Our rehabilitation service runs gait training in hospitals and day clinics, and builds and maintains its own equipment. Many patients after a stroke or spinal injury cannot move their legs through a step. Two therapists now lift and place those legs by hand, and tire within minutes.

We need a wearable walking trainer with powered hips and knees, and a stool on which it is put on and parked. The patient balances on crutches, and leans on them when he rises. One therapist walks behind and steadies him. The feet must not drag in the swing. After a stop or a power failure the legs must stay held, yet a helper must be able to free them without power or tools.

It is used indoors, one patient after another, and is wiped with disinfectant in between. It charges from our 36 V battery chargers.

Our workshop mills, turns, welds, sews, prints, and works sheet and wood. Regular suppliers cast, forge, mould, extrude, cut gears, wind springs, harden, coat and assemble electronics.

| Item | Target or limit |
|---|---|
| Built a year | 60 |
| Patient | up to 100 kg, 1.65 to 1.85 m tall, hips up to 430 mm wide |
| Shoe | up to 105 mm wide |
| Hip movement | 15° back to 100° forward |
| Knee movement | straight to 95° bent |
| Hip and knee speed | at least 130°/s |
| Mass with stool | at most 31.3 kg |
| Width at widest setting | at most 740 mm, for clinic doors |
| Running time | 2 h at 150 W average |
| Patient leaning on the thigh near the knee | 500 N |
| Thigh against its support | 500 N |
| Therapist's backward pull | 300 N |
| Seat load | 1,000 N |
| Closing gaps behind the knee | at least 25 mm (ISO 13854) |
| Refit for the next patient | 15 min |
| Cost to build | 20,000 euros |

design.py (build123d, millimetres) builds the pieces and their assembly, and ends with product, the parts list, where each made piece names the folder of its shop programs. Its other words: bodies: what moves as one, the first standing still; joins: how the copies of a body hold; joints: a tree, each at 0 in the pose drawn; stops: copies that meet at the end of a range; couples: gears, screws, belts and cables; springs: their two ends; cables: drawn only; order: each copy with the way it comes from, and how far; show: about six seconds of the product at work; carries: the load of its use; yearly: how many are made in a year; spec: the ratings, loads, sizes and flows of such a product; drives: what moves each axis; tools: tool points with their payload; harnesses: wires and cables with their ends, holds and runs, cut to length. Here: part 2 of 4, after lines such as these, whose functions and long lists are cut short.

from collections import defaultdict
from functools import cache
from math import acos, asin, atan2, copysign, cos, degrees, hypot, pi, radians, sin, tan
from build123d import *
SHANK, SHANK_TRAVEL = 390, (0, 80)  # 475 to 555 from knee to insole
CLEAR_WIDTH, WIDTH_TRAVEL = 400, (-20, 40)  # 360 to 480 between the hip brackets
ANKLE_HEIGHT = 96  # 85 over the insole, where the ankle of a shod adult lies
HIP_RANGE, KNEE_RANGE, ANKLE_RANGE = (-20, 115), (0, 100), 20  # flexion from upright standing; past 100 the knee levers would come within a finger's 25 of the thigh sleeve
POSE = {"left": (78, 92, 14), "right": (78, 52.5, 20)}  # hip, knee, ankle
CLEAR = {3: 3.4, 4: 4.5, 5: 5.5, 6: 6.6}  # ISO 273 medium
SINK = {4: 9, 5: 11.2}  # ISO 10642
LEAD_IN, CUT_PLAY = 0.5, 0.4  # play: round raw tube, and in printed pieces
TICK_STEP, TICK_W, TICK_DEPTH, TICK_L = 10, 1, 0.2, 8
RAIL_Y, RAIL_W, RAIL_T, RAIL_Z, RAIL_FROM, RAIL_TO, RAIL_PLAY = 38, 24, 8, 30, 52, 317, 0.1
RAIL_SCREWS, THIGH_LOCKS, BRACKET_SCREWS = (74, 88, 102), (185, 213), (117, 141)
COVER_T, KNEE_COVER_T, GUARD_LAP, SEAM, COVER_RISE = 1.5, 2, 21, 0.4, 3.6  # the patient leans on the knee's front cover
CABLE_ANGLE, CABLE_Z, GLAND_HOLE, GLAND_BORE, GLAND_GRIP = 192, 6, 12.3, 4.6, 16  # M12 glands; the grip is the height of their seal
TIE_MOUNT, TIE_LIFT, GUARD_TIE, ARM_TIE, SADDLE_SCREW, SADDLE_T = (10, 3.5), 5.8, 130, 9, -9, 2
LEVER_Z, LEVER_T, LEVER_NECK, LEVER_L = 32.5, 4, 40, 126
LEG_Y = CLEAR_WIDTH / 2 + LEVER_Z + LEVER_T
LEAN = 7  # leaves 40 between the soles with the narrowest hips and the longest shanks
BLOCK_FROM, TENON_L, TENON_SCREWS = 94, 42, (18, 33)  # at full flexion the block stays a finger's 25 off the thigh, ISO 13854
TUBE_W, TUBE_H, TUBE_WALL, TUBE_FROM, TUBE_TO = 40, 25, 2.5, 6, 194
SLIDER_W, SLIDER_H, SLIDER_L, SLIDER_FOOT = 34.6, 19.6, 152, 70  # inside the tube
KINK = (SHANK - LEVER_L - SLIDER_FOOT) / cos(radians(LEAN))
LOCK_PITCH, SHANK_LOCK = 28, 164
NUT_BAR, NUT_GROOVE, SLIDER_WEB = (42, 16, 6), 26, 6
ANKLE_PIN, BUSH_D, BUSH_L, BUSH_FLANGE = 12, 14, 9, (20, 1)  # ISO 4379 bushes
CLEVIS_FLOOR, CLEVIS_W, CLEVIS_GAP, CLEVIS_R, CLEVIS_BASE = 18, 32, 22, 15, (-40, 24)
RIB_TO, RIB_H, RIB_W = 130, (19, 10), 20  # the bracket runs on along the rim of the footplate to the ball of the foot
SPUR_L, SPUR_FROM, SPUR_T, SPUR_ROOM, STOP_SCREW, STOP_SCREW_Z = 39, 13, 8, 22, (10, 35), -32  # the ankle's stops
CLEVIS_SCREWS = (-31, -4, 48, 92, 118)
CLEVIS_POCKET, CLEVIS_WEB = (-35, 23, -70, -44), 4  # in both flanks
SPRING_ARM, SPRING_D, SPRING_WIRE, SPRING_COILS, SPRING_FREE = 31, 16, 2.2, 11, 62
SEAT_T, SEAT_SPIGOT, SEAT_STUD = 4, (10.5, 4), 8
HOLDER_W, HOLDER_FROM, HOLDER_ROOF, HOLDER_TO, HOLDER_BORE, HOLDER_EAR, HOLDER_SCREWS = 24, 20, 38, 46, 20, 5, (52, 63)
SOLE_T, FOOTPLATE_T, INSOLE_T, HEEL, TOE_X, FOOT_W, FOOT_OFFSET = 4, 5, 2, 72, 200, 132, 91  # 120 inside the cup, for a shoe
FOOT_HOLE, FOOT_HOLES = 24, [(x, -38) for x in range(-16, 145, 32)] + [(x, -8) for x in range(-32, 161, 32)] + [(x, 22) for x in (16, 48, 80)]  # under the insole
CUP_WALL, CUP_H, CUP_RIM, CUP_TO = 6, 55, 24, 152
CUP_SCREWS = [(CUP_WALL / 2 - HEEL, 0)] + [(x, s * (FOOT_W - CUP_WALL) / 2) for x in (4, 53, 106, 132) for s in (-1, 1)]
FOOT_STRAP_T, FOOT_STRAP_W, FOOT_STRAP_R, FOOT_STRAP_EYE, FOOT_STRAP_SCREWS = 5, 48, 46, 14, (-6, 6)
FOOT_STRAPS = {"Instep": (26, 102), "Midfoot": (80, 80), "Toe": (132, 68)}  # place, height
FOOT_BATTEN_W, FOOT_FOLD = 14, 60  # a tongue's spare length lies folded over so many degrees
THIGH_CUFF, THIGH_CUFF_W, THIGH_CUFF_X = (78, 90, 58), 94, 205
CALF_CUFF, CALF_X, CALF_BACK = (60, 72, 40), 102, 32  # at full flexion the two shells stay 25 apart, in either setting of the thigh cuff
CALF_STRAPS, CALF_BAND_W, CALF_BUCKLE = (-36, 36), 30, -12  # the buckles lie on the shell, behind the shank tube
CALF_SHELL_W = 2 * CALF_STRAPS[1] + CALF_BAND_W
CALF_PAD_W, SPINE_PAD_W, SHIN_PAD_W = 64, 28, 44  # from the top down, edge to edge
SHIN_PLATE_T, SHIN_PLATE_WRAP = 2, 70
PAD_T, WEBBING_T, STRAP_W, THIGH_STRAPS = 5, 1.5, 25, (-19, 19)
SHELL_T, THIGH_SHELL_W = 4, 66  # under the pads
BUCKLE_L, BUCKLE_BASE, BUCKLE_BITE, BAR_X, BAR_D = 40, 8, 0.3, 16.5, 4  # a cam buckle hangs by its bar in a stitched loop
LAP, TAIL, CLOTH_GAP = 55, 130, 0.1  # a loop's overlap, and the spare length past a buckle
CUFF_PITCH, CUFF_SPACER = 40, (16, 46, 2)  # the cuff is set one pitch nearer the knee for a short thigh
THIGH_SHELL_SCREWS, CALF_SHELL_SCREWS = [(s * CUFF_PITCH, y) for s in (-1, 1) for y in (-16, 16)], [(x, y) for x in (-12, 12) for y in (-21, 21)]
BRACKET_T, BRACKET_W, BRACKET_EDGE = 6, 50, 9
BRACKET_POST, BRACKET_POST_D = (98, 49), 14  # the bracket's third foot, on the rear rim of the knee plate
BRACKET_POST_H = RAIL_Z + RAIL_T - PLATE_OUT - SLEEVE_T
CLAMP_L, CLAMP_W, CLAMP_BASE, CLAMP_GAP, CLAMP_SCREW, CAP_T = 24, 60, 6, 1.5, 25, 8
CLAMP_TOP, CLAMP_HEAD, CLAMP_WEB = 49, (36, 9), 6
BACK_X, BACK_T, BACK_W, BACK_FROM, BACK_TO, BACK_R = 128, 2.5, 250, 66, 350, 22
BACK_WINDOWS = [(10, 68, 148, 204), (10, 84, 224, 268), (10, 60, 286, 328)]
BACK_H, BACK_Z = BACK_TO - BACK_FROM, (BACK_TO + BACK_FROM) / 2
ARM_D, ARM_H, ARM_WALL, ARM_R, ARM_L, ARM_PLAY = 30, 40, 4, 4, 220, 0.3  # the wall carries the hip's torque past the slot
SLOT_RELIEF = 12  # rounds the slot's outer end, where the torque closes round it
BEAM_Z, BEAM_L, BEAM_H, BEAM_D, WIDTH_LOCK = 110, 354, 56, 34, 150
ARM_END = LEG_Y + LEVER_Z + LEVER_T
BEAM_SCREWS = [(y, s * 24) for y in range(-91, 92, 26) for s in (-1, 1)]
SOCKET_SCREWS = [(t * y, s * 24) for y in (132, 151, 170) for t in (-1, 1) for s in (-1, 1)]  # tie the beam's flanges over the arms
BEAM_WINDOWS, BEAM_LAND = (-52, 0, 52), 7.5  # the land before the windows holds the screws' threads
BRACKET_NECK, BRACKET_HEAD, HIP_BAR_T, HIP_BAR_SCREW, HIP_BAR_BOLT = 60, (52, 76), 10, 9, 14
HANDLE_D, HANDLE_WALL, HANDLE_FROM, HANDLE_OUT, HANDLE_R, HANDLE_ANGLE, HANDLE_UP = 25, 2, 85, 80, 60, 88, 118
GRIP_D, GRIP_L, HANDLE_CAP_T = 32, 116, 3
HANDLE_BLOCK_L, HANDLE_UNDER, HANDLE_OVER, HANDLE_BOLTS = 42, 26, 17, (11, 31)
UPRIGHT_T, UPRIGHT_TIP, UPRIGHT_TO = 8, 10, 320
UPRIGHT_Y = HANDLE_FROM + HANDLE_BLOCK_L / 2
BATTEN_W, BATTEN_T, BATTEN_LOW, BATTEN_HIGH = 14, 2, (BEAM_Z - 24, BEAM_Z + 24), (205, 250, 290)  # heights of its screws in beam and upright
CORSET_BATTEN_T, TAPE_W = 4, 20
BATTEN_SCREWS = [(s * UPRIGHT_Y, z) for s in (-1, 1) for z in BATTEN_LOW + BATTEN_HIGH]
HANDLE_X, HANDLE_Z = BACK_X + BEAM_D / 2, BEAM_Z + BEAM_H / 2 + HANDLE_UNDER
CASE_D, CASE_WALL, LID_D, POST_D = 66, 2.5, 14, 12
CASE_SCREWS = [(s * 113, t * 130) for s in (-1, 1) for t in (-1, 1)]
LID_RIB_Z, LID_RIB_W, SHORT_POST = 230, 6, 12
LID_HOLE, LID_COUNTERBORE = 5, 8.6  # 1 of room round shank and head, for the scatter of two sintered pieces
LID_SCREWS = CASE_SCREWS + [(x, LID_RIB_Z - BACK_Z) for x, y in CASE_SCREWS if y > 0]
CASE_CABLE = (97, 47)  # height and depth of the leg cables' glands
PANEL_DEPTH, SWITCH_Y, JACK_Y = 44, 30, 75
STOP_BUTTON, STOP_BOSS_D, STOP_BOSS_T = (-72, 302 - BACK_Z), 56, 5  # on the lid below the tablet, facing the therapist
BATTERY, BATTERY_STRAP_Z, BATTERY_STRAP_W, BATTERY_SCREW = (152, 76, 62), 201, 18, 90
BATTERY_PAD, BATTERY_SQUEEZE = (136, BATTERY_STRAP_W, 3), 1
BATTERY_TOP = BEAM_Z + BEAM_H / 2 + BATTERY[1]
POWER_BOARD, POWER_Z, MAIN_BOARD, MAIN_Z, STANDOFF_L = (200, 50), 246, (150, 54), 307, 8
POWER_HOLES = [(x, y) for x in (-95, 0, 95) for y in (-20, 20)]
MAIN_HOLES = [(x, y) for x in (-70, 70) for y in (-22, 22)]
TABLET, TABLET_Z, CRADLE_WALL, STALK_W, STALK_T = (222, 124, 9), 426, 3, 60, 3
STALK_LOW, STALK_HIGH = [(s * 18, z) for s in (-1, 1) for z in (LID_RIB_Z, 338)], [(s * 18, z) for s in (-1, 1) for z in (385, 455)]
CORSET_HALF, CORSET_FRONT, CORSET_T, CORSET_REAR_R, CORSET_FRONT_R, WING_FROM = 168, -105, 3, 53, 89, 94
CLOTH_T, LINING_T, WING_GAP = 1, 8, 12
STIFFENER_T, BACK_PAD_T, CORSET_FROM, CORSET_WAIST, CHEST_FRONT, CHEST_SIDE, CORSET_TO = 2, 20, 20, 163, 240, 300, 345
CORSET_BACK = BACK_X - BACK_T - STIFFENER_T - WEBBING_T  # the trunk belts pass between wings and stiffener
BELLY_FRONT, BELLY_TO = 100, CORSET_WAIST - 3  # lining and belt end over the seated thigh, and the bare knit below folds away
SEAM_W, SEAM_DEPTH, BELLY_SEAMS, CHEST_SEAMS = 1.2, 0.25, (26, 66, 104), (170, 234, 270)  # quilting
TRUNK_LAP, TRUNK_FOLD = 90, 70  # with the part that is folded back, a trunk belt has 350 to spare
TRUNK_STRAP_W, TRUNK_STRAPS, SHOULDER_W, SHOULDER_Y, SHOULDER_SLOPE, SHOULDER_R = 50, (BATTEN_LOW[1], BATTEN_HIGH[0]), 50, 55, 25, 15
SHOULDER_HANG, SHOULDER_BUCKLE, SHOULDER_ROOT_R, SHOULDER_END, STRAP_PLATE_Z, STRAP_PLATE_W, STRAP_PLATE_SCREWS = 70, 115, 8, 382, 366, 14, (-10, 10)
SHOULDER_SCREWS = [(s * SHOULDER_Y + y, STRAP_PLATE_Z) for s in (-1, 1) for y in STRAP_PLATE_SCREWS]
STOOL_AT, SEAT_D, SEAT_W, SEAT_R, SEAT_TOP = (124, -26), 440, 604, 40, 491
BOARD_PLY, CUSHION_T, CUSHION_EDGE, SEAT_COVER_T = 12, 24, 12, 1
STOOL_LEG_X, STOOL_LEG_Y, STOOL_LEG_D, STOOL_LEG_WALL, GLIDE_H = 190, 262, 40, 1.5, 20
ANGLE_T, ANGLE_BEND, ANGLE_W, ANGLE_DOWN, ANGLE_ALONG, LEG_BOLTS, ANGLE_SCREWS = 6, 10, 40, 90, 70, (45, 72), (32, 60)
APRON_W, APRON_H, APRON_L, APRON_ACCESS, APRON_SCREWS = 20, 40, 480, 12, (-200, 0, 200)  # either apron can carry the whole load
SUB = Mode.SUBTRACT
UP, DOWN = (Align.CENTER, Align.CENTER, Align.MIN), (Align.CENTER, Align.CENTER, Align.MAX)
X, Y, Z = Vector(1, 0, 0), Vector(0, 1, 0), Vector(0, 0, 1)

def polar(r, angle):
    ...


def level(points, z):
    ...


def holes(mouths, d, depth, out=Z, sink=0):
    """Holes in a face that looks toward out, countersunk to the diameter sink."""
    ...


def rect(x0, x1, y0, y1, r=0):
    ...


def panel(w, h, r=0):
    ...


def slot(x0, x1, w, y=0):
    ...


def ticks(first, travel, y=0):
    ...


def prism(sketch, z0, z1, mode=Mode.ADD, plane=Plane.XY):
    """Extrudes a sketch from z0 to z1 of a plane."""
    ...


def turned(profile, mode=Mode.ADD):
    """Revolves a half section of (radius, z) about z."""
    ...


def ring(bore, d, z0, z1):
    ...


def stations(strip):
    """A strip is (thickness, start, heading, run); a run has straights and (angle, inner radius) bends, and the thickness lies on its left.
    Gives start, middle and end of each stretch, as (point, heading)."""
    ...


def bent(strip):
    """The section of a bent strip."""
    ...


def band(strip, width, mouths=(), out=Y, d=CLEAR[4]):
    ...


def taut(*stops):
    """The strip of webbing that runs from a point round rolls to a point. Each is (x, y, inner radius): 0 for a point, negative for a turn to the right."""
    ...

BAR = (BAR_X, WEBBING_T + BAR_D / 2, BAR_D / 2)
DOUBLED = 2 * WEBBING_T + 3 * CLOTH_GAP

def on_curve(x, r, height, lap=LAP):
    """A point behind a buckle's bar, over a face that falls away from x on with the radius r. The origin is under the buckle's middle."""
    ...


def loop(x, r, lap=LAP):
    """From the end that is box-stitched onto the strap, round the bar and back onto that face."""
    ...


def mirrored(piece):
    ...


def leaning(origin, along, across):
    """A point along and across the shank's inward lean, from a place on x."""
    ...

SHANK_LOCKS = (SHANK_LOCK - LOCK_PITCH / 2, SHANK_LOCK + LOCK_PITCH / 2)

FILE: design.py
@cache
def make_shank_tube():
    with BuildPart() as tube:
        with BuildSketch(Plane.YZ.offset(TUBE_FROM)):
            RectangleRounded(TUBE_W, TUBE_H, TUBE_WALL)
            Rectangle(TUBE_W - 2 * TUBE_WALL, TUBE_H - 2 * TUBE_WALL, mode=SUB)
        extrude(amount=TUBE_TO - TUBE_FROM)
        holes([(x, TUBE_W / 2, 0) for x in TENON_SCREWS], CLEAR[6], TUBE_W, Y)
        holes([(x, 0, -TUBE_H / 2) for x in SHANK_LOCKS], CLEAR[6], TUBE_WALL, -Z)
    return tube.part


@cache
def make_shank_slider():
    """The origin is the ankle. The flanks of the spur below it meet the ankle's stops."""
    half, wide = SLIDER_H / 2, SLIDER_W / 2
    bar = Plane((-SLIDER_FOOT, 0, 0), (cos(radians(LEAN)), 0, sin(radians(LEAN))), (-sin(radians(LEAN)), 0, cos(radians(LEAN))))
    first, last = SHANK_LOCKS[0] - KINK - SHANK_TRAVEL[1], SHANK_LOCKS[1] - KINK - SHANK_TRAVEL[0]
    flank = lambda y: ((wide - abs(y) * cos(radians(ANKLE_RANGE))) / sin(radians(ANKLE_RANGE)), y)
    with BuildPart() as slider:
        with BuildSketch(Plane.XZ) as side:
            kink = half * tan(radians(LEAN / 2))
            spur = [(SPUR_FROM, half), (SPUR_FROM + 6, SPUR_T / 2), (SPUR_L, SPUR_T / 2)]
            Polygon(*[(x, -z) for x, z in spur], *reversed(spur), (-SLIDER_FOOT - kink, half), leaning(-SLIDER_FOOT, -SLIDER_L, half), leaning(-SLIDER_FOOT, -SLIDER_L, -half),
                    (-SLIDER_FOOT + kink, -half), align=None)
            fillet(side.vertices().sort_by(Axis.X)[2:4], 20)
            fillet(side.vertices().sort_by(Axis.X)[-4:-2], 8.5)
            chamfer(side.vertices().sort_by(Axis.X)[:2], 1)
        extrude(amount=wide, both=True)
        with BuildSketch():
            Polygon(flank(wide), flank(0), flank(-wide), (2 * SPUR_L, -wide), (2 * SPUR_L, wide), align=None)
        extrude(amount=half, both=True, mode=SUB)
        prism(rect(first - 12, last + 12, -NUT_GROOVE / 2, NUT_GROOVE / 2, 5.5), SLIDER_WEB - half, SLIDER_H, SUB, bar)
        prism(rect(-44, -17, -11, 11, 5.5), SLIDER_WEB - half, half, SUB)
        prism(slot(first - 3, last + 3, CLEAR[6]), -SLIDER_H, SLIDER_H, SUB, bar)  # its ends are the stops
        prism(ticks(TUBE_TO - KINK - SHANK_TRAVEL[1], SHANK_TRAVEL[1] - SHANK_TRAVEL[0]), wide - TICK_DEPTH, wide, SUB, Plane(bar.origin, bar.x_dir, Y))
        for side in (-1, 1):
            holes([(0, 0, side * half)], BUSH_D, SLIDER_H, side * Z, BUSH_D + 2 * LEAD_IN)
        holes([(-x, wide, 0) for x in HOLDER_SCREWS], 5, SLIDER_W, Y)
    return slider.part


@cache
def make_nut_bar():
    with BuildPart() as bar:
        prism(panel(*NUT_BAR[:2], 4), 0, NUT_BAR[2])
        holes([(s * LOCK_PITCH / 2, 0, NUT_BAR[2]) for s in (-1, 1)], 6, NUT_BAR[2])
    return bar.part


DECK = SOLE_T + FOOTPLATE_T
CLEVIS_H = ANKLE_HEIGHT - DECK


@cache
def make_ankle_bracket():
    """The origin is the ankle; x forward, z up. The slider's spur swings between the front wall of the pocket and a stop screw,
    which limits the forward lean of the shank to anything from 20 degrees down to 5, to suit the patient."""
    rear, front = CLEVIS_BASE
    root = (front + 10, RIB_H[0] - CLEVIS_H)
    with BuildPart() as bracket:
        with BuildSketch(Plane.XZ) as side:
            with BuildLine():
                Polyline(polar(CLEVIS_R, 130), (rear, -CLEVIS_FLOOR + 2), (rear, -CLEVIS_H), (RIB_TO, -CLEVIS_H), (RIB_TO, RIB_H[1] - CLEVIS_H), root, (front, -CLEVIS_FLOOR), polar(CLEVIS_R, 25))
                ThreePointArc(polar(CLEVIS_R, 25), polar(CLEVIS_R, 90), polar(CLEVIS_R, 130))
            make_face()
            fillet(side.vertices().sort_by_distance(root)[0], 20)
            fillet(side.vertices().sort_by_distance((RIB_TO, 0))[0], 5)
        extrude(amount=CLEVIS_W / 2, both=True)
        prism(rect(rear, front, -CLEVIS_GAP / 2, CLEVIS_GAP / 2), -CLEVIS_FLOOR, CLEVIS_R, SUB)
        prism(rect(-SPUR_ROOM, SLIDER_W / 2, -CLEVIS_GAP / 2, CLEVIS_GAP / 2, 6.5), -SPUR_L - 2, 0, SUB)
        for s in (-1, 1):
            holes([(0, s * CLEVIS_W / 2, 0)], ANKLE_PIN, CLEVIS_W, s * Y, ANKLE_PIN + 2 * LEAD_IN)
            prism(rect(*CLEVIS_POCKET, 6.5), *sorted((s * CLEVIS_WEB / 2, s * CLEVIS_W / 2)), SUB, Plane.XZ)
            prism(rect(root[0] + 2, RIB_TO, -CLEVIS_H, 0), *sorted((s * RIB_W / 2, s * CLEVIS_W / 2)), SUB, Plane.XZ)
        holes([(rear, 0, STOP_SCREW_Z)], STOP_SCREW[0], -rear, -X)
        holes([(-SPRING_ARM, 0, -CLEVIS_FLOOR)], 6, -CLEVIS_FLOOR - STOP_SCREW_Z)
        holes([(x, 0, -CLEVIS_H) for x in CLEVIS_SCREWS[:2]], 6, 14.5, -Z)
        holes([(x, 0, -CLEVIS_H) for x in CLEVIS_SCREWS[2:]], 6, RIB_H[0] + 1, -Z)
    return bracket.part


PIN_R, PIN_THREAD = ANKLE_PIN / 2 - 0.035, 14  # the bushes close by 0.04 as they are pressed in
ANKLE_PIN_PROFILE = [(0, -CLEVIS_W), (PIN_R - LEAD_IN, -CLEVIS_W), (PIN_R, LEAD_IN - CLEVIS_W), (PIN_R, 0), (9, 0), (9, 2), (8, 3), (0, 3)]
BUSH_PROFILE = [(ANKLE_PIN / 2, -BUSH_L), (BUSH_D / 2 - 0.2, -BUSH_L), (BUSH_D / 2 + 0.02, 0.6 - BUSH_L), (BUSH_D / 2 + 0.02, 0), (BUSH_FLANGE[0] / 2, 0),
                (BUSH_FLANGE[0] / 2, BUSH_FLANGE[1]), (ANKLE_PIN / 2, BUSH_FLANGE[1])]
SEAT_PROFILE = [(0, -SEAT_STUD), (2.3, -SEAT_STUD), (3, 0.7 - SEAT_STUD), (3, -2), (2.3, -2), (2.3, 0), (SPRING_D / 2, 0), (SPRING_D / 2, SEAT_T),
                (SEAT_SPIGOT[0] / 2, SEAT_T), (SEAT_SPIGOT[0] / 2 - 1, SEAT_T + SEAT_SPIGOT[1]), (0, SEAT_T + SEAT_SPIGOT[1])]


@cache
def make_ankle_pin():
    with BuildPart() as pin:
        turned(ANKLE_PIN_PROFILE)
        holes([(0, 0, -CLEVIS_W)], 4, PIN_THREAD, -Z)
    return pin.part


@cache
def make_ankle_bush():
    with BuildPart() as bush:
        turned(BUSH_PROFILE)
    return bush.part


@cache
def make_spring_seat():
    with BuildPart() as seat:
        turned(SEAT_PROFILE)
    return seat.part


@cache
def make_spring_holder():
    """The origin is the ankle; x forward, z up the shank."""
    face = -SLIDER_W / 2
    with BuildPart() as holder:
        with BuildSketch(Plane.XY.offset(HOLDER_FROM)):
            with Locations((-SPRING_ARM, 0)):
                Circle(HOLDER_W / 2)
            add(rect(-SPRING_ARM, face, -HOLDER_W / 2, HOLDER_W / 2))
        extrude(amount=HOLDER_TO - HOLDER_FROM)
        prism(rect(face - HOLDER_EAR, face, -HOLDER_W / 2, HOLDER_W / 2), HOLDER_TO, HOLDER_SCREWS[1] + 6)
        holes([(-SPRING_ARM, 0, HOLDER_FROM)], HOLDER_BORE, HOLDER_ROOF - HOLDER_FROM, -Z)
        holes([(-SPRING_ARM, 0, HOLDER_TO)], 6, HOLDER_TO - HOLDER_ROOF)
        holes([(face, 0, z) for z in HOLDER_SCREWS], CLEAR[5], HOLDER_EAR, X)
    return holder.part


def spring_ends(ankle):
    """The middles of the lower and the upper seat, in the foot's frame from the ankle."""
    return Vector(-SPRING_ARM, 0, SEAT_T - CLEVIS_FLOOR), Vector(-SPRING_ARM, 0, HOLDER_ROOF - SEAT_T).rotate(Axis.Y, ankle)


def seat_rims(ankle):
    """How far the spring stands off the middle of the lower and the upper seat, which are tilted to it."""
    low, high = spring_ends(ankle)
    return [SPRING_D / 2 * tan(radians((high - low).get_angle(Z.rotate(Axis.Y, tilt)))) for tilt in (0, ankle)]


def spring_length(side):
    low, high = spring_ends(POSE[side][2])
    return round((high - low).length - sum(seat_rims(POSE[side][2])), 1)


def toe_spring(side):
    with BuildPart() as spring:
        turned(ring(SPRING_D - 2 * SPRING_WIRE, SPRING_D, 0, spring_length(side)))
    return spring.part


@cache
def make_toe_spring_left():
    return toe_spring("left")


@cache
def make_toe_spring_right():
    return toe_spring("right")


# ======== Foot: y from the foot's middle line

def footprint(inset=0, tab=False):
    half = FOOT_W / 2 - inset
    with BuildSketch(mode=Mode.PRIVATE) as outline:
        add(slot(inset - HEEL, TOE_X - inset, 2 * half))
        if tab:
            ends = (CLEVIS_BASE[0] - 2, RIB_TO + 6)
            add(rect(*ends, 0, FOOT_OFFSET + CLEVIS_W / 2 + 1, 4))
            fillet([v for v in outline.vertices() if 0 < v.Y < half + 1 and min(abs(v.X - x) for x in ends) < 0.1], 20)
    return outline.sketch


@cache
def make_footplate():
    with BuildPart() as plate:
        prism(footprint(-4, tab=True), -FOOTPLATE_T / 2, FOOTPLATE_T / 2)
        holes(level(FOOT_HOLES, FOOTPLATE_T / 2), FOOT_HOLE, FOOTPLATE_T)
        holes([(x, FOOT_OFFSET, FOOTPLATE_T / 2) for x in CLEVIS_SCREWS], CLEAR[6], FOOTPLATE_T)
        holes(level(CUP_SCREWS, FOOTPLATE_T / 2), 3.6, FOOTPLATE_T)
    return plate.part


@cache
def make_sole():
    with BuildPart() as sole:
        prism(footprint(-4.5, tab=True), -SOLE_T / 2, SOLE_T / 2)
        holes([(x, FOOT_OFFSET, SOLE_T / 2) for x in CLEVIS_SCREWS], 12, SOLE_T)
        holes(level(CUP_SCREWS, SOLE_T / 2), 7, SOLE_T)
    return sole.part


@cache
def make_insole():
    with BuildPart() as insole:
        prism(footprint(CUP_WALL + 0.5), 0, INSOLE_T)
    return insole.part


CUP_HALF = FOOT_W / 2
FOOT_ANCHORS = [x + dx for x, _ in FOOT_STRAPS.values() for dx in FOOT_STRAP_SCREWS]


@cache
def make_heel_cup():
    with BuildPart() as cup:
        prism(footprint(), 0, CUP_H)
        prism(footprint(CUP_WALL), 0, CUP_H, SUB)
        with BuildSketch(Plane.XZ) as side:
            Polygon((-HEEL, 0), (CUP_TO + 12, 0), (CUP_TO, CUP_RIM), (45, CUP_RIM), (-10, CUP_H - 1), (-HEEL, CUP_H - 1), align=None)
            fillet([v for v in side.vertices() if v.Y > 0 and v.X > -HEEL], 15)
        extrude(amount=FOOT_W, both=True, mode=Mode.INTERSECT)
        holes(level(CUP_SCREWS, 0), 2.3, 12.5, -Z)
        for side in (-1, 1):
            holes([(x, side * CUP_HALF, FOOT_STRAP_EYE + 1) for x in FOOT_ANCHORS], 5, 2 * CUP_WALL, side * Y)  # right through, also where the wall curves in
    return cup.part


FOOT_CURVE = (CUP_HALF - FOOT_STRAP_R, FOOT_STRAP_R + FOOT_STRAP_T)
FOOT_LOOP_STRIP = taut(*loop(*FOOT_CURVE), on_curve(*FOOT_CURVE, CLOTH_GAP))


def foot_strip(name):
    r = FOOT_STRAP_R
    return FOOT_STRAP_T, (CUP_HALF + FOOT_STRAP_T, 0), 90, [FOOT_STRAPS[name][1] - r, (90, r), 2 * (CUP_HALF - r), (45, r)]


def foot_tongue_strip(name):
    flat, r = FOOT_CURVE
    return WEBBING_T, (-CUP_HALF, 0), 90, [FOOT_STRAPS[name][1] - FOOT_STRAP_R + FOOT_STRAP_T + BUCKLE_BASE, (-90, FOOT_STRAP_R), 2 * flat,
                                           (-FOOT_FOLD, r), 2, (180, WEBBING_T), 2, (FOOT_FOLD - 5, r + 3 * WEBBING_T), 2]


def foot_strap(name):
    """The padded half, which carries the buckle."""
    return band(foot_strip(name), FOOT_STRAP_W, [(CUP_HALF, FOOT_STRAP_EYE, z) for z in FOOT_STRAP_SCREWS], -X)


def foot_tongue(name):
    return band(foot_tongue_strip(name), STRAP_W, [(-CUP_HALF, FOOT_STRAP_EYE, z) for z in FOOT_STRAP_SCREWS], X)


@cache
def make_foot_loop():
    return band(FOOT_LOOP_STRIP, STRAP_W)


@cache
def make_foot_batten():
    """Clamps the roots of three straps to the cup."""
    with BuildPart() as batten:
        prism(rect(FOOT_ANCHORS[0] - 8, FOOT_ANCHORS[-1] + 8, -FOOT_BATTEN_W / 2, FOOT_BATTEN_W / 2, 4), -BATTEN_T / 2, BATTEN_T / 2)
        holes([(x, 0, BATTEN_T / 2) for x in FOOT_ANCHORS], CLEAR[4], BATTEN_T)
    return batten.part


@cache
def make_instep_strap():
    return foot_strap("Instep")


@cache
def make_instep_tongue():
    return foot_tongue("Instep")


@cache
def make_midfoot_strap():
    return foot_strap("Midfoot")


@cache
def make_midfoot_tongue():
    return foot_tongue("Midfoot")


@cache
def make_toe_strap():
    return foot_strap("Toe")


@cache
def make_toe_tongue():
    return foot_tongue("Toe")


# ======== Cuffs: z along the limb, x toward the frame, y forward

def pad_strip(cuff):
    """The pad opens on the side away from the frame; its front is a flap under the strap."""
    a, b, r = cuff
    corner = (90, r - PAD_T)
    return PAD_T, (-a, b - r - 4), 270, [2 * (b - r) - 4, corner, 2 * (a - r), corner, 2 * (b - r), corner, 2 * (a - r), corner, 2]


def shell_strip(cuff, front):
    a, b, r = cuff
    return SHELL_T, (a, front), 270, [front + b - r, (-90, r), 2 * (a - r), (-45, r), 3]


def thigh_strap_strip():
    """From its buckle in front all round pad and shell, so that the limb pulls on the shell's back whichever way it presses."""
    a, b, r = THIGH_CUFF
    x, rear, shell, tail = a - r, r - 2 * b, r + SHELL_T, r + DOUBLED
    return taut(*loop(x, r), (x, rear, -shell), (-x, rear, -shell), (-x, BUCKLE_BASE - shell, -shell), (x, BUCKLE_BASE - tail, -tail), (a + SHELL_T + WEBBING_T, r * (pi / 2 - 1) - TAIL, 0))


def calf_strap_strip():
    """From its buckle on the shell's side over the shin plate, and on round the calf."""
    a, b, r = CALF_CUFF
    shell, shin = r + SHELL_T, r + SHIN_PLATE_T
    front, rear, inner, tail = b - r - CALF_BUCKLE, r - b - CALF_BUCKLE, 2 * (r - a) - shell, shin + DOUBLED
    return taut(*loop(front, shin), (front, inner, -shin), (rear, inner, -shell), (rear, BUCKLE_BASE - shell, -shell), (front, BUCKLE_BASE - tail, -tail), (front + tail, inner, 0))


def corners(shell, strip):
    """The short edges at the two ends of a bent strip."""
    stretches = stations(strip)
    ends = [p + Vector(polar(strip[0] / 2, h + 90)) for p, h in (stretches[0][0], stretches[-1][-1])]
    return [edge for edge in shell.edges() if abs(edge.length - strip[0]) < 0.01 and any(hypot(edge.center().X - p.X, edge.center().Y - p.Y) < 0.01 for p in ends)]


THIGH_SHELL_STRIP = shell_strip(THIGH_CUFF, THIGH_CUFF[1] - THIGH_CUFF[2] - 3)
CALF_SHELL_STRIP = shell_strip(CALF_CUFF, CALF_BACK + CLAMP_W / 2)
THIGH_SHELL_SINKS = [(THIGH_CUFF[0], y, z) for z, y in THIGH_SHELL_SCREWS]  # the heads lie flush on the limb's side
CALF_SHELL_SINKS = [(CALF_CUFF[0], CALF_BACK + y, z) for z, y in CALF_SHELL_SCREWS]
CUFF_HOLES = sorted({(THIGH_CUFF_X - k * CUFF_PITCH + x, y) for k in (0, 1) for x, y in THIGH_SHELL_SCREWS})


def sunk(blank, mouths):
    with BuildPart() as shell:
        add(blank)
        holes(mouths, CLEAR[5], SHELL_T, -X, SINK[5])
    return shell.part


def thigh_shell_blank():
    """It is wider where it is screwed on, to both sides of the straps."""
    (a, b, _), half = THIGH_CUFF, CUFF_PITCH + CUFF_SPACER[0] / 2
    with BuildPart() as shell:
        prism(bent(THIGH_SHELL_STRIP), -half, half)
        for s in (-1, 1):
            prism(rect(-2 * b, -BRACKET_W / 2, *sorted((s * THIGH_SHELL_W / 2, s * b)), 7), -2 * a, 2 * a, SUB, Plane.YZ)
        fillet(corners(shell, THIGH_SHELL_STRIP) + [e for e in shell.edges().filter_by(Axis.X) if abs(e.center().Y + BRACKET_W / 2) + abs(abs(e.center().Z) - half) < 0.01], 5)
        holes([(0, -b, z) for z in THIGH_STRAPS], CLEAR[5], SHELL_T, Y)
    return shell.part


@cache
def make_thigh_shell():
    return sunk(thigh_shell_blank(), THIGH_SHELL_SINKS)


@cache
def make_thigh_pad():
    return band(pad_strip(THIGH_CUFF), THIGH_CUFF_W)


@cache
def make_thigh_strap():
    return band(thigh_strap_strip(), STRAP_W, [(0, -2 * THIGH_CUFF[1] - SHELL_T, 0)], d=CLEAR[5])


@cache
def make_cuff_spacer():
    """Two of them leave the straps a way between shell and bracket."""
    with BuildPart() as spacer:
        prism(panel(*CUFF_SPACER[:2], 3), 0, CUFF_SPACER[2])
        holes([(0, y, CUFF_SPACER[2]) for x, y in THIGH_SHELL_SCREWS if x > 0], CLEAR[5], CUFF_SPACER[2])
    return spacer.part


@cache
def make_cuff_bracket():
    """It spans the thigh from the rail to a post at the rear, so that its screws take the cuff's moments on long arms."""
    (x, y), front, half = BRACKET_POST, -RAIL_Y - RAIL_W / 2, BRACKET_W / 2 - 2
    first, last, tip = BRACKET_SCREWS[0] - BRACKET_EDGE, BRACKET_SCREWS[1] + BRACKET_EDGE, CUFF_HOLES[-1][0] + BRACKET_EDGE
    with BuildPart() as bracket:
        with BuildSketch() as outline:
            Polygon((first, front), (last, front), (last, BRACKET_EDGE - RAIL_Y), (THIGH_CUFF_X, -half), (tip, -half), (tip, half), (THIGH_CUFF_X - CUFF_PITCH / 2, half),
                    (x - BRACKET_EDGE - 3, y + BRACKET_EDGE + 5), (first, -half), align=None)
            fillet(outline.vertices(), 8)
        extrude(amount=BRACKET_T / 2, both=True)
        holes([(x, -RAIL_Y, BRACKET_T / 2) for x in BRACKET_SCREWS], CLEAR[6], BRACKET_T)
        holes([(*BRACKET_POST, BRACKET_T / 2)], CLEAR[5], BRACKET_T)
        holes(level(CUFF_HOLES, BRACKET_T / 2), 5, BRACKET_T)
        holes([(THIGH_CUFF_X + CUFF_PITCH / 2, 0, BRACKET_T / 2)], half, BRACKET_T)  # lightens the tip
    return bracket.part


@cache
def make_bracket_post():
    with BuildPart() as post:
        turned(ring(CLEAR[5], BRACKET_POST_D, 0, BRACKET_POST_H))
    return post.part


def calf_shell_blank():
    """Two bands round the calf, on one spine with an ear for the clamp."""
    a, b, r = CALF_CUFF
    with BuildPart() as shell:
        prism(bent(CALF_SHELL_STRIP), -CALF_SHELL_W / 2, CALF_SHELL_W / 2)
        prism(rect(-2 * b, r - b + 10, CALF_BAND_W - CALF_SHELL_W / 2, CALF_SHELL_W / 2 - CALF_BAND_W, 9), -2 * a, 2 * a, SUB, Plane.YZ)
        for s in (-1, 1):
            prism(rect(b - r - 3, 2 * b, *sorted((s * (CLAMP_HEAD[0] / 2 + 2), s * b)), 12), -2 * a, 2 * a, SUB, Plane.YZ)
        fillet(corners(shell, CALF_SHELL_STRIP) + [e for e in shell.edges().filter_by(Axis.X) if e.center().Y > 0 and abs(e.center().Z) > CALF_SHELL_W / 2 - 0.01], 5)
        holes([(0, -b, z) for z in CALF_STRAPS], CLEAR[5], SHELL_T, Y)
    return shell.part


@cache
def make_calf_shell():
    return sunk(calf_shell_blank(), CALF_SHELL_SINKS)


@cache
def make_calf_pad():
    return band(pad_strip(CALF_CUFF), CALF_PAD_W)


@cache
def make_shin_pad():
    return band(pad_strip(CALF_CUFF), SHIN_PAD_W)


@cache
def make_spine_pad():
    """Covers the shell between the two bands; x forward."""
    with BuildPart() as pad:
        prism(rect(CALF_CUFF[2] - CALF_CUFF[1], CALF_BACK + CLAMP_W / 2, -SPINE_PAD_W / 2, SPINE_PAD_W / 2, 1), 0, PAD_T)
    return pad.part


def shin_plate_strip():
    (a, b, r), lip = CALF_CUFF, 2
    start = Vector(r - a, b - r) + Vector(polar(r, 90 + SHIN_PLATE_WRAP)) - Vector(polar(lip, SHIN_PLATE_WRAP))
    return SHIN_PLATE_T, (start.X, start.Y), SHIN_PLATE_WRAP, [lip, (-SHIN_PLATE_WRAP, r), 2 * (a - r), (-SHIN_PLATE_WRAP, r), lip]


@cache
def make_shin_plate():
    """Spreads a strap's pull over the width of the pad, and to both sides of the shin bone."""
    with BuildPart() as plate:
        prism(bent(shin_plate_strip()), -SHIN_PAD_W / 2, SHIN_PAD_W / 2)
        fillet(corners(plate, shin_plate_strip()), 7)
    return plate.part


@cache
def make_calf_strap():
    return band(calf_strap_strip(), STRAP_W, [(-CALF_CUFF[1] - SHELL_T - CALF_BUCKLE, -CALF_CUFF[0] - SHELL_T, 0)], X, CLEAR[5])


CLAMP_SEAT = Pos(0, 0, CLAMP_TOP) * Rot(0, LEAN, 0)


@cache
def make_cuff_clamp():
    """Its head slants against the tube's lean, so that the cuff stands upright over the foot."""
    (length, thick), base, tips = CLAMP_HEAD, TUBE_H / 2 + CLAMP_BASE, CLAMP_GAP - TUBE_H / 2
    with BuildPart() as clamp:
        with BuildSketch(Plane.XZ) as side:
            add(rect(-CLAMP_L / 2, CLAMP_L / 2, tips, base, 2))
            add(rect(-CLAMP_WEB / 2, CLAMP_WEB / 2, 0, CLAMP_TOP - thick / 2))
            add(Pos(0, CLAMP_TOP) * Rot(0, 0, -LEAN) * rect(-length / 2, length / 2, -thick, 0, 2))
            fillet([v for v in side.vertices() if abs(v.X) < CLAMP_WEB], 6.5)
        extrude(amount=CLAMP_W / 2, both=True)
        prism(panel(CLAMP_L, TUBE_W + CUT_PLAY), tips, TUBE_H / 2, SUB)
        holes([(0, s * CLAMP_SCREW, tips) for s in (-1, 1)], 5, 14, -Z)
        with Locations(CLAMP_SEAT):
            holes(level(CALF_SHELL_SCREWS, 0), 5, thick + 2)
    return clamp.part


@cache
def make_clamp_cap():
    with BuildPart() as cap:
        prism(panel(CLAMP_L, CLAMP_W + 4, 4), 0, CAP_T)
        holes([(0, s * CLAMP_SCREW, CAP_T) for s in (-1, 1)], CLEAR[5], CAP_T)
    return cap.part


# ======== Pelvis and back module. Flat pieces: x across, y up from the back plate's middle, z backward

@cache
def make_pelvic_beam():
    """A channel that the back plate closes from end to end."""
    with BuildPart() as beam:
        prism(panel(BEAM_L, BEAM_H), 0, BEAM_D)
        prism(panel(BEAM_L, ARM_H + ARM_PLAY), 0, ARM_D + ARM_PLAY, SUB)
        for y in BEAM_WINDOWS:
            prism(rect(y - 20, y + 20, BEAM_LAND, ARM_D - 4, 6.5), -BEAM_H, BEAM_H, SUB, Plane.XZ)
        holes(level(BEAM_SCREWS + SOCKET_SCREWS + [(y, z - BEAM_Z) for y, z in BATTEN_SCREWS if z in BATTEN_LOW], 0), 4, 12, -Z)
        holes([(s * (WIDTH_LOCK + t * LOCK_PITCH / 2), 0, BEAM_D) for s in (-1, 1) for t in (-1, 1)], CLEAR[6], BEAM_D)
        holes([(s * (HANDLE_FROM + x), BEAM_H / 2, BEAM_D / 2) for s in (-1, 1) for x in HANDLE_BOLTS], 6, BEAM_H / 2, Y)
    return beam.part


@cache
def make_pelvic_arm():
    """x outward, z backward."""
    reach, (inward, outward) = LOCK_PITCH / 2 + 3, WIDTH_TRAVEL
    slot_from, slot_to = WIDTH_LOCK - reach - outward, WIDTH_LOCK + reach - inward
    with BuildPart() as arm:
        with BuildSketch(Plane.YZ.offset(ARM_END - ARM_L)):
            RectangleRounded(ARM_H, ARM_D, ARM_R)
            Rectangle(ARM_H - 2 * ARM_WALL, ARM_D - 2 * ARM_WALL, mode=SUB)
        extrude(amount=ARM_L)
        prism(slot(slot_from, slot_to, CLEAR[6]), 0, ARM_D / 2, SUB)  # its ends are the stops
        holes([(slot_to - SLOT_RELIEF / 2, 0, ARM_D / 2)], SLOT_RELIEF, ARM_D / 2)
        prism(ticks(BEAM_L / 2 - outward, outward - inward, 10), ARM_D / 2 - TICK_DEPTH, ARM_D / 2, SUB)
        holes([(LEG_Y + s * HIP_BAR_BOLT, ARM_H / 2, 0) for s in (-1, 1)], CLEAR[6], ARM_H, Y)
    return arm.part


@cache
def make_hip_bar():
    with BuildPart() as bar:
        prism(panel(ARM_D, 2 * LEVER_Z), 0, HIP_BAR_T)
        holes([(0, HIP_BAR_BOLT, HIP_BAR_T)], CLEAR[6], HIP_BAR_T)
        holes([(0, -HIP_BAR_BOLT, HIP_BAR_T)], 6, HIP_BAR_T)
        holes([(ARM_TIE, SADDLE_SCREW, HIP_BAR_T)], 4, HIP_BAR_T)
        for side in (-1, 1):
            holes([(s * HIP_BAR_SCREW, side * LEVER_Z, HIP_BAR_T / 2) for s in (-1, 1)], 5, 11, side * Y)
    return bar.part


@cache
def make_back_upright():
    """Carries the trunk's moment from the corset to the beam; its foot holds a handle. x backward, y up, z across."""
    front, top = -BEAM_D / 2, UPRIGHT_TO - HANDLE_Z
    with BuildPart() as upright:
        prism(rect(front, -front, -HANDLE_UNDER, HANDLE_OVER), -HANDLE_BLOCK_L / 2, HANDLE_BLOCK_L / 2)
        with BuildSketch():
            Polygon((front, HANDLE_OVER), (-front, HANDLE_OVER), (front + UPRIGHT_TIP, top), (front, top), align=None)
        extrude(amount=UPRIGHT_T / 2, both=True)
        for side in (-1, 1):
            holes([(0, 0, side * HANDLE_BLOCK_L / 2)], HANDLE_D + 0.3, HANDLE_BLOCK_L, side * Z, HANDLE_D + 0.3 + 2 * LEAD_IN)
        holes([(0, HANDLE_OVER, x - HANDLE_BLOCK_L / 2) for x in HANDLE_BOLTS], CLEAR[6], HANDLE_OVER + HANDLE_UNDER, Y)
        holes([(front, z - HANDLE_Z, 0) for z in BATTEN_HIGH], 4, 10, -X)
    return upright.part


@cache
def make_corset_batten():
    """Clamps the trunk belts and the wings' roots to beam and upright; y is the height over the hip axis."""
    with BuildPart() as batten:
        prism(rect(-BATTEN_W / 2, BATTEN_W / 2, BATTEN_LOW[0] - 30, BATTEN_HIGH[-1] + 8, 4), 0, CORSET_BATTEN_T)
        holes([(0, z, CORSET_BATTEN_T) for z in BATTEN_LOW + BATTEN_HIGH], CLEAR[4], CORSET_BATTEN_T)
    return batten.part


@cache
def handle_path():
    with BuildLine(Plane.XZ) as path:
        out = Line((0, 0), (HANDLE_OUT, 0))
        bend = JernArc(out @ 1, out % 1, HANDLE_R, HANDLE_ANGLE)
        Line(bend @ 1, bend @ 1 + (bend % 1) * HANDLE_UP)
    return path.wire()

@cache
def make_handle():
    path = handle_path()
    with BuildPart() as handle:
        with BuildSketch(Plane.YZ):
            Circle(HANDLE_D / 2)
            Circle(HANDLE_D / 2 - HANDLE_WALL, mode=SUB)
        sweep(path=path)
        holes([(x, 0, HANDLE_D / 2) for x in HANDLE_BOLTS], CLEAR[6], HANDLE_D)
    return handle.part


@cache
def make_grip():
    with BuildPart() as grip:
        turned(ring(HANDLE_D, GRIP_D, -GRIP_L, 0))
    return grip.part


HANDLE_BORE = HANDLE_D - 2 * HANDLE_WALL
HANDLE_CAP_PROFILE = [(8, -10), (HANDLE_BORE / 2 - 0.6, -10), (HANDLE_BORE / 2 - 0.05, -9), (HANDLE_BORE / 2 - 0.05, 0), (GRIP_D / 2 - 1, 0), (GRIP_D / 2 - 1, HANDLE_CAP_T - 1),
                      (GRIP_D / 2 - 2, HANDLE_CAP_T), (3.55, HANDLE_CAP_T), (3.55, -1), (8, -1)]


@cache
def make_handle_cap():
    with BuildPart() as cap:
        turned(HANDLE_CAP_PROFILE)
    return cap.part


def raised(points, z):
    """Points about a height over the hip axis, from the back plate's middle."""
    return [(x, y + z - BACK_Z) for x, y in points]


STANDOFFS = raised(POWER_HOLES, POWER_Z) + raised(MAIN_HOLES, MAIN_Z)
BATTERY_SCREWS = raised([(s * BATTERY_SCREW, 0) for s in (-1, 1)], BATTERY_STRAP_Z)
STALK_ON_RIB, STALK_THROUGH = raised(STALK_LOW[::2], 0), raised(STALK_LOW[1::2], 0)  # into the lid's rib, and through the lid into the case


@cache
def make_back_plate():
    with BuildPart() as plate:
        prism(panel(BACK_W, BACK_H, BACK_R), -BACK_T, 0)
        prism(rect(-BEAM_L / 2, BEAM_L / 2, BEAM_Z - BEAM_H / 2 - 3 - BACK_Z, BEAM_Z + BEAM_H / 2 + 3 - BACK_Z, 4), -BACK_T, 0)
        for y in (-SHOULDER_Y, SHOULDER_Y):
            prism(rect(y - SHOULDER_W / 2, y + SHOULDER_W / 2, 0, SHOULDER_END - BACK_Z, 6), -BACK_T, 0)  # lug of a shoulder strap
        holes(level(raised(BEAM_SCREWS + SOCKET_SCREWS, BEAM_Z) + raised(BATTEN_SCREWS, 0) + CASE_SCREWS, 0), CLEAR[4], BACK_T)
        holes(level(BATTERY_SCREWS + raised(SHOULDER_SCREWS, 0), 0), 5.4, BACK_T)
        holes(level(STANDOFFS, 0), 4.2, BACK_T)
        with BuildSketch():
            for x0, x1, z0, z1 in BACK_WINDOWS:
                add(rect(x0, x1, z0 - BACK_Z, z1 - BACK_Z, 8))
            mirror(about=Plane.YZ)
        extrude(amount=BACK_T, both=True, mode=SUB)
    return plate.part


BATTERY_FLANGE, BATTERY_BEND = 18, 2
BATTERY_SPAN, BATTERY_WEB = BATTERY[0] + 1, BATTERY[2] + BATTERY_PAD[2] - BATTERY_SQUEEZE - 2 * BATTERY_BEND - COVER_T
BATTERY_STRIP = (COVER_T, (-BATTERY_SPAN / 2 - COVER_T - BATTERY_BEND - BATTERY_FLANGE, 0), 0,
                 [BATTERY_FLANGE, (90, BATTERY_BEND), BATTERY_WEB, (-90, BATTERY_BEND), BATTERY_SPAN - 2 * BATTERY_BEND, (-90, BATTERY_BEND), BATTERY_WEB, (90, BATTERY_BEND), BATTERY_FLANGE])


@cache
def make_battery_strap():
    with BuildPart() as strap:
        prism(bent(BATTERY_STRIP), -BATTERY_STRAP_W / 2, BATTERY_STRAP_W / 2)
        holes([(s * BATTERY_SCREW, COVER_T, 0) for s in (-1, 1)], CLEAR[4], COVER_T, Y)
    return strap.part


@cache
def make_battery_pad():
    with BuildPart() as pad:
        prism(panel(*BATTERY_PAD[:2], 1), 0, BATTERY_PAD[2])
    return pad.part


def corner_posts(z0, z1):
    with BuildSketch(mode=Mode.PRIVATE) as posts:
        with Locations(*[(x + copysign(POST_D / 2, x), y + copysign(POST_D / 2, y)) for x, y in CASE_SCREWS]):
            RectangleRounded(2 * POST_D, 2 * POST_D, POST_D / 2)
        RectangleRounded(BACK_W, BACK_H, BACK_R, mode=Mode.INTERSECT)
    prism(posts.sketch, z0, z1)


@cache
def make_back_case():
    notch = (BEAM_Z - BEAM_H / 2 - 0.5 - BACK_Z, HANDLE_Z + HANDLE_OVER + 0.5 - BACK_Z)
    with BuildPart() as case:
        prism(panel(BACK_W, BACK_H, BACK_R), 0, CASE_D)
        prism(panel(BACK_W - 2 * CASE_WALL, BACK_H - 2 * CASE_WALL, BACK_R - CASE_WALL), 0, CASE_D, SUB)
        corner_posts(0, CASE_D)
        for x, y in LID_SCREWS[len(CASE_SCREWS):]:
            prism(rect(*sorted((x - copysign(POST_D / 2, x), copysign(BACK_W / 2, x))), y - POST_D / 2, y + POST_D / 2), CASE_D - SHORT_POST, CASE_D)
        for x, y in STALK_THROUGH:
            prism(rect(x - POST_D / 2, x + POST_D / 2, y - POST_D / 2, BACK_H / 2), CASE_D - SHORT_POST, CASE_D)
        holes(level(LID_SCREWS + STALK_THROUGH, CASE_D), 5, 10)
        holes(level(CASE_SCREWS, 0), 5, 10, -Z)
        prism(rect(-BACK_W, BACK_W, *notch), 0, BEAM_D + 0.5, SUB)
        holes([(BACK_W / 2, CASE_CABLE[0] - BACK_Z, CASE_CABLE[1])], GLAND_HOLE, BACK_W, X)
        holes([(JACK_Y, BACK_H / 2, PANEL_DEPTH)], 8.2, CASE_WALL, Y)
        with Locations((SWITCH_Y, BACK_H / 2, PANEL_DEPTH)):
            Box(19.2, 4 * CASE_WALL, 12.9, mode=SUB)
    return case.part


@cache
def make_back_lid():
    with BuildPart() as room:
        prism(panel(BACK_W - 2 * CASE_WALL, BACK_H - 2 * CASE_WALL, BACK_R - CASE_WALL), 0, LID_D - CASE_WALL)
        fillet(room.edges().group_by(Axis.Z)[-1], 8 - CASE_WALL)
        holes(level(LID_SCREWS + STALK_ON_RIB + STALK_THROUGH, LID_D), POST_D, LID_D)
        prism(rect(-BACK_W / 2, BACK_W / 2, LID_RIB_Z - BACK_Z - LID_RIB_W / 2, LID_RIB_Z - BACK_Z + LID_RIB_W / 2), 0, LID_D, SUB)
    with BuildPart() as lid:
        prism(panel(BACK_W, BACK_H, BACK_R), 0, LID_D)
        fillet(lid.edges().group_by(Axis.Z)[-1], 8)
        add(room.part, mode=SUB)
        with Locations((*STOP_BUTTON, LID_D)):
            Cylinder(STOP_BOSS_D / 2, STOP_BOSS_T, align=DOWN)
        holes([(*STOP_BUTTON, LID_D)], 22.3, STOP_BOSS_T)  # IEC 60947-5-1
        holes(level(LID_SCREWS + STALK_THROUGH, LID_D), LID_HOLE, LID_D)
        holes(level(LID_SCREWS, LID_D), LID_COUNTERBORE, LID_D - 4)
        holes(level(STALK_ON_RIB, LID_D), 5, 10)
        for x in (-65, 45):
            prism(rect(x, x + 20, BATTERY_TOP + CUT_PLAY - BACK_Z, BATTERY_TOP + CUT_PLAY - BACK_Z + 4), -14, LID_D - CASE_WALL)  # keeps the battery down
        for k in range(5):
            prism(slot(-50, 50, 3, -100 + 9 * k), 0, LID_D, SUB)  # vents
            for x in (-90, 36):
                prism(slot(x, x + 54, 3, 32 + 7 * k), 0, LID_D, SUB)  # outlets of air and of the buzzer's sound
    return lid.part


@cache
def make_tablet_stalk():
    with BuildPart() as stalk:
        prism(rect(-STALK_W / 2, STALK_W / 2, STALK_LOW[0][1] - 12 - BACK_Z, STALK_HIGH[1][1] + 12 - BACK_Z, 8), 0, STALK_T)
        holes(level(raised(STALK_LOW + STALK_HIGH, 0), STALK_T), CLEAR[4], STALK_T)
    return stalk.part


CRADLE_BOSS = 5


@cache
def make_tablet_cradle():
    """The tablet drops in from above, behind a lip on three sides."""
    (w, h, t), floor = TABLET, CRADLE_BOSS + CRADLE_WALL
    screws = [(x, z - TABLET_Z) for x, z in STALK_HIGH]
    with BuildPart() as cradle:
        prism(panel(w + 2 * CRADLE_WALL, h + 2 * CRADLE_WALL, 8), CRADLE_BOSS, floor + t + 2)
        prism(rect(-w / 2 - CUT_PLAY, w / 2 + CUT_PLAY, -h / 2, h, 5), floor, floor + t + CUT_PLAY, SUB)
        prism(rect(6 - w / 2, w / 2 - 6, 6 - h / 2, h, 5), floor, floor + t + 2, SUB)
        with Locations(*screws):
            Cylinder(POST_D / 2, CRADLE_BOSS, align=UP)
        holes(level(screws, 0), 5, floor, -Z)
    return cradle.part


# ======== Corset

WING_SIDE = CORSET_BACK - CORSET_FRONT - CORSET_REAR_R - CORSET_FRONT_R - 2 * CORSET_T
WING_FLAT = CORSET_HALF - CORSET_FRONT_R - CORSET_T
WING_STRIP = (CORSET_T, (CORSET_FRONT + CORSET_T, WING_GAP / 2), 90, [WING_FLAT - WING_GAP / 2, (-90, CORSET_FRONT_R), WING_SIDE, (-90, CORSET_REAR_R), CORSET_HALF - WING_FROM - CORSET_REAR_R - CORSET_T])
LINING_STRIP = (LINING_T, (CORSET_FRONT + CORSET_T + LINING_T, WING_GAP / 2), 90, [WING_FLAT - WING_GAP / 2, (-90, CORSET_FRONT_R - LINING_T), WING_SIDE, (-88, CORSET_REAR_R - LINING_T)])
WING_R, WING_FRONT = CORSET_FRONT_R + CORSET_T, CORSET_FRONT + CORSET_FRONT_R + CORSET_T
# Each trunk belt is one length of webbing that runs from its buckle right round the back, under both battens; the wings carry no pull.
# The shoulder tongues are box-stitched to the underside of the lower belt.
BELT_REAR_R, BELT_REAR, BELT_TAIL_R, BELT_RAMP_R = CORSET_REAR_R + CORSET_T, -WING_R - WING_SIDE - WEBBING_T, WING_R + DOUBLED, 10
BELT_FOLD = CORSET_HALF + DOUBLED + 2 * WEBBING_T
TRUNK_STRIP = taut(*loop(WING_FLAT, WING_R, TRUNK_LAP), *[(s * (CORSET_HALF - BELT_REAR_R), BELT_REAR, -BELT_REAR_R) for s in (1, -1)], (-WING_FLAT, -WING_R, -WING_R),
                   (-BUCKLE_L, BELT_RAMP_R + WEBBING_T, BELT_RAMP_R), (-BUCKLE_L / 2 - 1, BUCKLE_BASE - BELT_RAMP_R, -BELT_RAMP_R), (WING_FLAT, BUCKLE_BASE - BELT_TAIL_R, -BELT_TAIL_R),
                   (BELT_FOLD, BELT_REAR, WEBBING_T), (BELT_FOLD + 2 * WEBBING_T, BELT_REAR + TRUNK_FOLD, 0))
# The shoulder straps are pulled in on the empty corset; their tongues let them out by 340.
SHOULDER_X, SHOULDER_FROM = CORSET_FRONT - BUCKLE_BASE - DOUBLED, SHOULDER_BUCKLE - BUCKLE_L / 2
SHOULDER_SLANT = (CORSET_TO - CHEST_FRONT - SHOULDER_R) / sin(radians(SHOULDER_SLOPE))
SHOULDER_TOP = BACK_X - BACK_T - PAD_T - SHOULDER_ROOT_R - SHOULDER_X - SHOULDER_R - SHOULDER_SLANT * cos(radians(SHOULDER_SLOPE))
SHOULDER_STRIP = (PAD_T, (SHOULDER_X, SHOULDER_FROM), 90, [CHEST_FRONT - SHOULDER_FROM, (SHOULDER_SLOPE - 90, SHOULDER_R), SHOULDER_SLANT, (-SHOULDER_SLOPE, SHOULDER_R),
                                                           SHOULDER_TOP, (90, SHOULDER_ROOT_R), SHOULDER_END - CORSET_TO - PAD_T - SHOULDER_ROOT_R])
SHOULDER_ANCHOR = TRUNK_STRAPS[0] + TRUNK_STRAP_W / 2
SHOULDER_TONGUE_STRIP = (WEBBING_T, (CORSET_FRONT - WEBBING_T, SHOULDER_ANCHOR), 270,
                         [SHOULDER_ANCHOR - SHOULDER_HANG, (-180, (CORSET_FRONT - WEBBING_T - SHOULDER_X + PAD_T + BUCKLE_BASE) / 2), CHEST_FRONT - SHOULDER_HANG - 3,
                          (SHOULDER_SLOPE - 90, SHOULDER_R + PAD_T), SHOULDER_SLANT])
SHOULDER_LOOP_STRIP = taut((BAR_X + LAP, DOUBLED, 0), BAR, (BAR_X + LAP, 0, 0))


@cache
def make_corset_stiffener():
    with BuildPart() as stiffener:
        prism(rect(-BACK_W / 2, BACK_W / 2, CORSET_FROM - BACK_Z, BACK_H / 2, BACK_R), -STIFFENER_T, 0)
        holes(level(raised(BATTEN_SCREWS, 0), 0), CLEAR[4], STIFFENER_T)
        holes(level(raised(BEAM_SCREWS, BEAM_Z) + CASE_SCREWS + BATTERY_SCREWS, 0), 10, STIFFENER_T)
    return stiffener.part


def back_cushion(grow, z0):
    with BuildPart() as cushion:
        prism(panel(2 * (WING_FROM - 1 - CLOTH_T + grow), CORSET_TO - CORSET_FROM + 2 * (grow - CLOTH_T), 18 + grow), z0, BACK_PAD_T + grow)
        fillet(cushion.edges().group_by(Axis.Z)[-1], CUSHION_EDGE + grow)
    return cushion.part


@cache
def make_back_foam():
    return back_cushion(0, 0)


@cache
def make_back_pad():
    outside, inside = back_cushion(CLOTH_T, WEBBING_T), back_cushion(0, 0)
    with BuildPart() as pad:
        add(outside)
        add(inside, mode=SUB)
    return pad.part


def corset_layer(strip, waist, front, flank, screws=()):
    """Its free edge runs along the flank from its height in front to that behind."""
    beyond = 2 * flank - front
    with BuildPart() as wing:
        prism(bent(strip), *sorted((waist, flank)))
        with BuildSketch(Plane.XZ) as scoop:
            Polygon((CORSET_FRONT - 1, front), (WING_FRONT + 16, front), (WING_FRONT + WING_SIDE - 16, flank), (CORSET_BACK, flank), (CORSET_BACK, beyond), (CORSET_FRONT - 1, beyond), align=None)
            fillet([v for v in scoop.vertices() if WING_FRONT < v.X < WING_FRONT + WING_SIDE], 26)
        extrude(amount=CORSET_HALF + 1, dir=Y, mode=SUB)
        if screws:
            holes([(CORSET_BACK, UPRIGHT_Y, z) for z in screws], CLEAR[4], CORSET_T, X)
    return wing.part


def belly_panel():
    with BuildPart() as wing:
        prism(bent(WING_STRIP), CORSET_FROM, BELLY_TO)
        holes([(CORSET_BACK, UPRIGHT_Y, z) for z in BATTEN_LOW], CLEAR[4], CORSET_T, X)
    return wing.part


def chest_layer(strip, screws=()):
    return corset_layer(strip, CORSET_WAIST, CHEST_FRONT, CHEST_SIDE, screws)


def quilted(blank, rows):
    """Stitch lines: level ones at the heights of rows, and upright ones at the start and in the middle of the wing's curves."""
    *_, heading, run = WING_STRIP
    skin = (SEAM_DEPTH, (CORSET_FRONT + SEAM_DEPTH, WING_GAP / 2), heading, [(s[0], s[1] + CORSET_T - SEAM_DEPTH) if isinstance(s, tuple) else s for s in run])
    with BuildPart() as wing:
        add(blank)
        for z in rows:
            prism(bent(skin), z - SEAM_W / 2, z + SEAM_W / 2, SUB)
        with Locations(*[Pos(p) * Rot(0, 0, angle) * Pos(0, CORSET_T, 0) for curve in stations(WING_STRIP)[1::2] for p, angle in curve[:2]]):
            Box(SEAM_W, 2 * SEAM_DEPTH, CORSET_TO, align=UP, mode=SUB)
    return wing.part


@cache
def make_belly_wing_right():
    return quilted(belly_panel(), BELLY_SEAMS)


@cache
def make_belly_wing_left():
    return mirrored(make_belly_wing_right())


@cache
def make_belly_lining_right():
    return corset_layer(LINING_STRIP, BELLY_TO, BELLY_FRONT, CORSET_FROM)


@cache
def make_belly_lining_left():
    return mirrored(make_belly_lining_right())


@cache
def make_chest_wing_right():
    return quilted(chest_layer(WING_STRIP, BATTEN_HIGH), CHEST_SEAMS)


@cache
def make_chest_wing_left():
    return mirrored(make_chest_wing_right())


@cache
def make_chest_lining_right():
    return chest_layer(LINING_STRIP)


@cache
def make_chest_lining_left():
    return mirrored(make_chest_lining_right())


@cache
def make_trunk_strap():
    return band(TRUNK_STRIP, TRUNK_STRAP_W, [(s * UPRIGHT_Y, BELT_REAR - BELT_REAR_R, 0) for s in (-1, 1)])


def root_tape(low, high, screws):
    """Webbing that is sewn behind a wing's root, where no belt backs it; y is the height over the hip axis."""
    with BuildPart() as tape:
        prism(rect(-TAPE_W / 2, TAPE_W / 2, low, high, 1), -WEBBING_T, 0)
        holes([(0, z, 0) for z in screws], CLEAR[4], WEBBING_T)
    return tape.part


@cache
def make_belly_tape():
    return root_tape(CORSET_FROM + 6, TRUNK_STRAPS[0] - TRUNK_STRAP_W / 2 - 1, BATTEN_LOW[:1])


@cache
def make_chest_tape():
    return root_tape(TRUNK_STRAPS[1] + TRUNK_STRAP_W / 2 + 1, CHEST_SIDE, BATTEN_HIGH[1:])


@cache
def make_shoulder_strap():
    return band(SHOULDER_STRIP, SHOULDER_W, [(BACK_X - BACK_T, STRAP_PLATE_Z, z) for z in STRAP_PLATE_SCREWS], X)


@cache
def make_shoulder_tongue():
    return band(SHOULDER_TONGUE_STRIP, STRAP_W)


@cache
def make_shoulder_loop():
    return band(SHOULDER_LOOP_STRIP, STRAP_W)


@cache
def make_strap_plate():
    """Clamps a shoulder strap's root to its lug on the back plate."""
    with BuildPart() as plate:
        prism(panel(SHOULDER_W, STRAP_PLATE_W, 4), 0, BATTEN_T)
        holes([(x, 0, BATTEN_T) for x in STRAP_PLATE_SCREWS], CLEAR[4], BATTEN_T)
    return plate.part


# ======== Stool

ANGLE_X = STOOL_LEG_X - STOOL_LEG_D / 2
ANGLE_STRIP = (ANGLE_T, (0, -ANGLE_DOWN), 90, [ANGLE_DOWN - ANGLE_T - ANGLE_BEND, (90, ANGLE_BEND), ANGLE_ALONG - ANGLE_T - ANGLE_BEND])
SEAT_ANGLE_SCREWS = [(s * (ANGLE_X - x), t * STOOL_LEG_Y) for s in (-1, 1) for t in (-1, 1) for x in ANGLE_SCREWS]
SEAT_APRON_SCREWS = [(s * STOOL_LEG_X, y) for s in (-1, 1) for y in APRON_SCREWS]


@cache
def make_seat_board():
    with BuildPart() as board:
        prism(panel(SEAT_D, SEAT_W, SEAT_R), 0, BOARD_PLY)
        holes(level(SEAT_ANGLE_SCREWS + SEAT_APRON_SCREWS, BOARD_PLY), 7.5, BOARD_PLY)
    return board.part
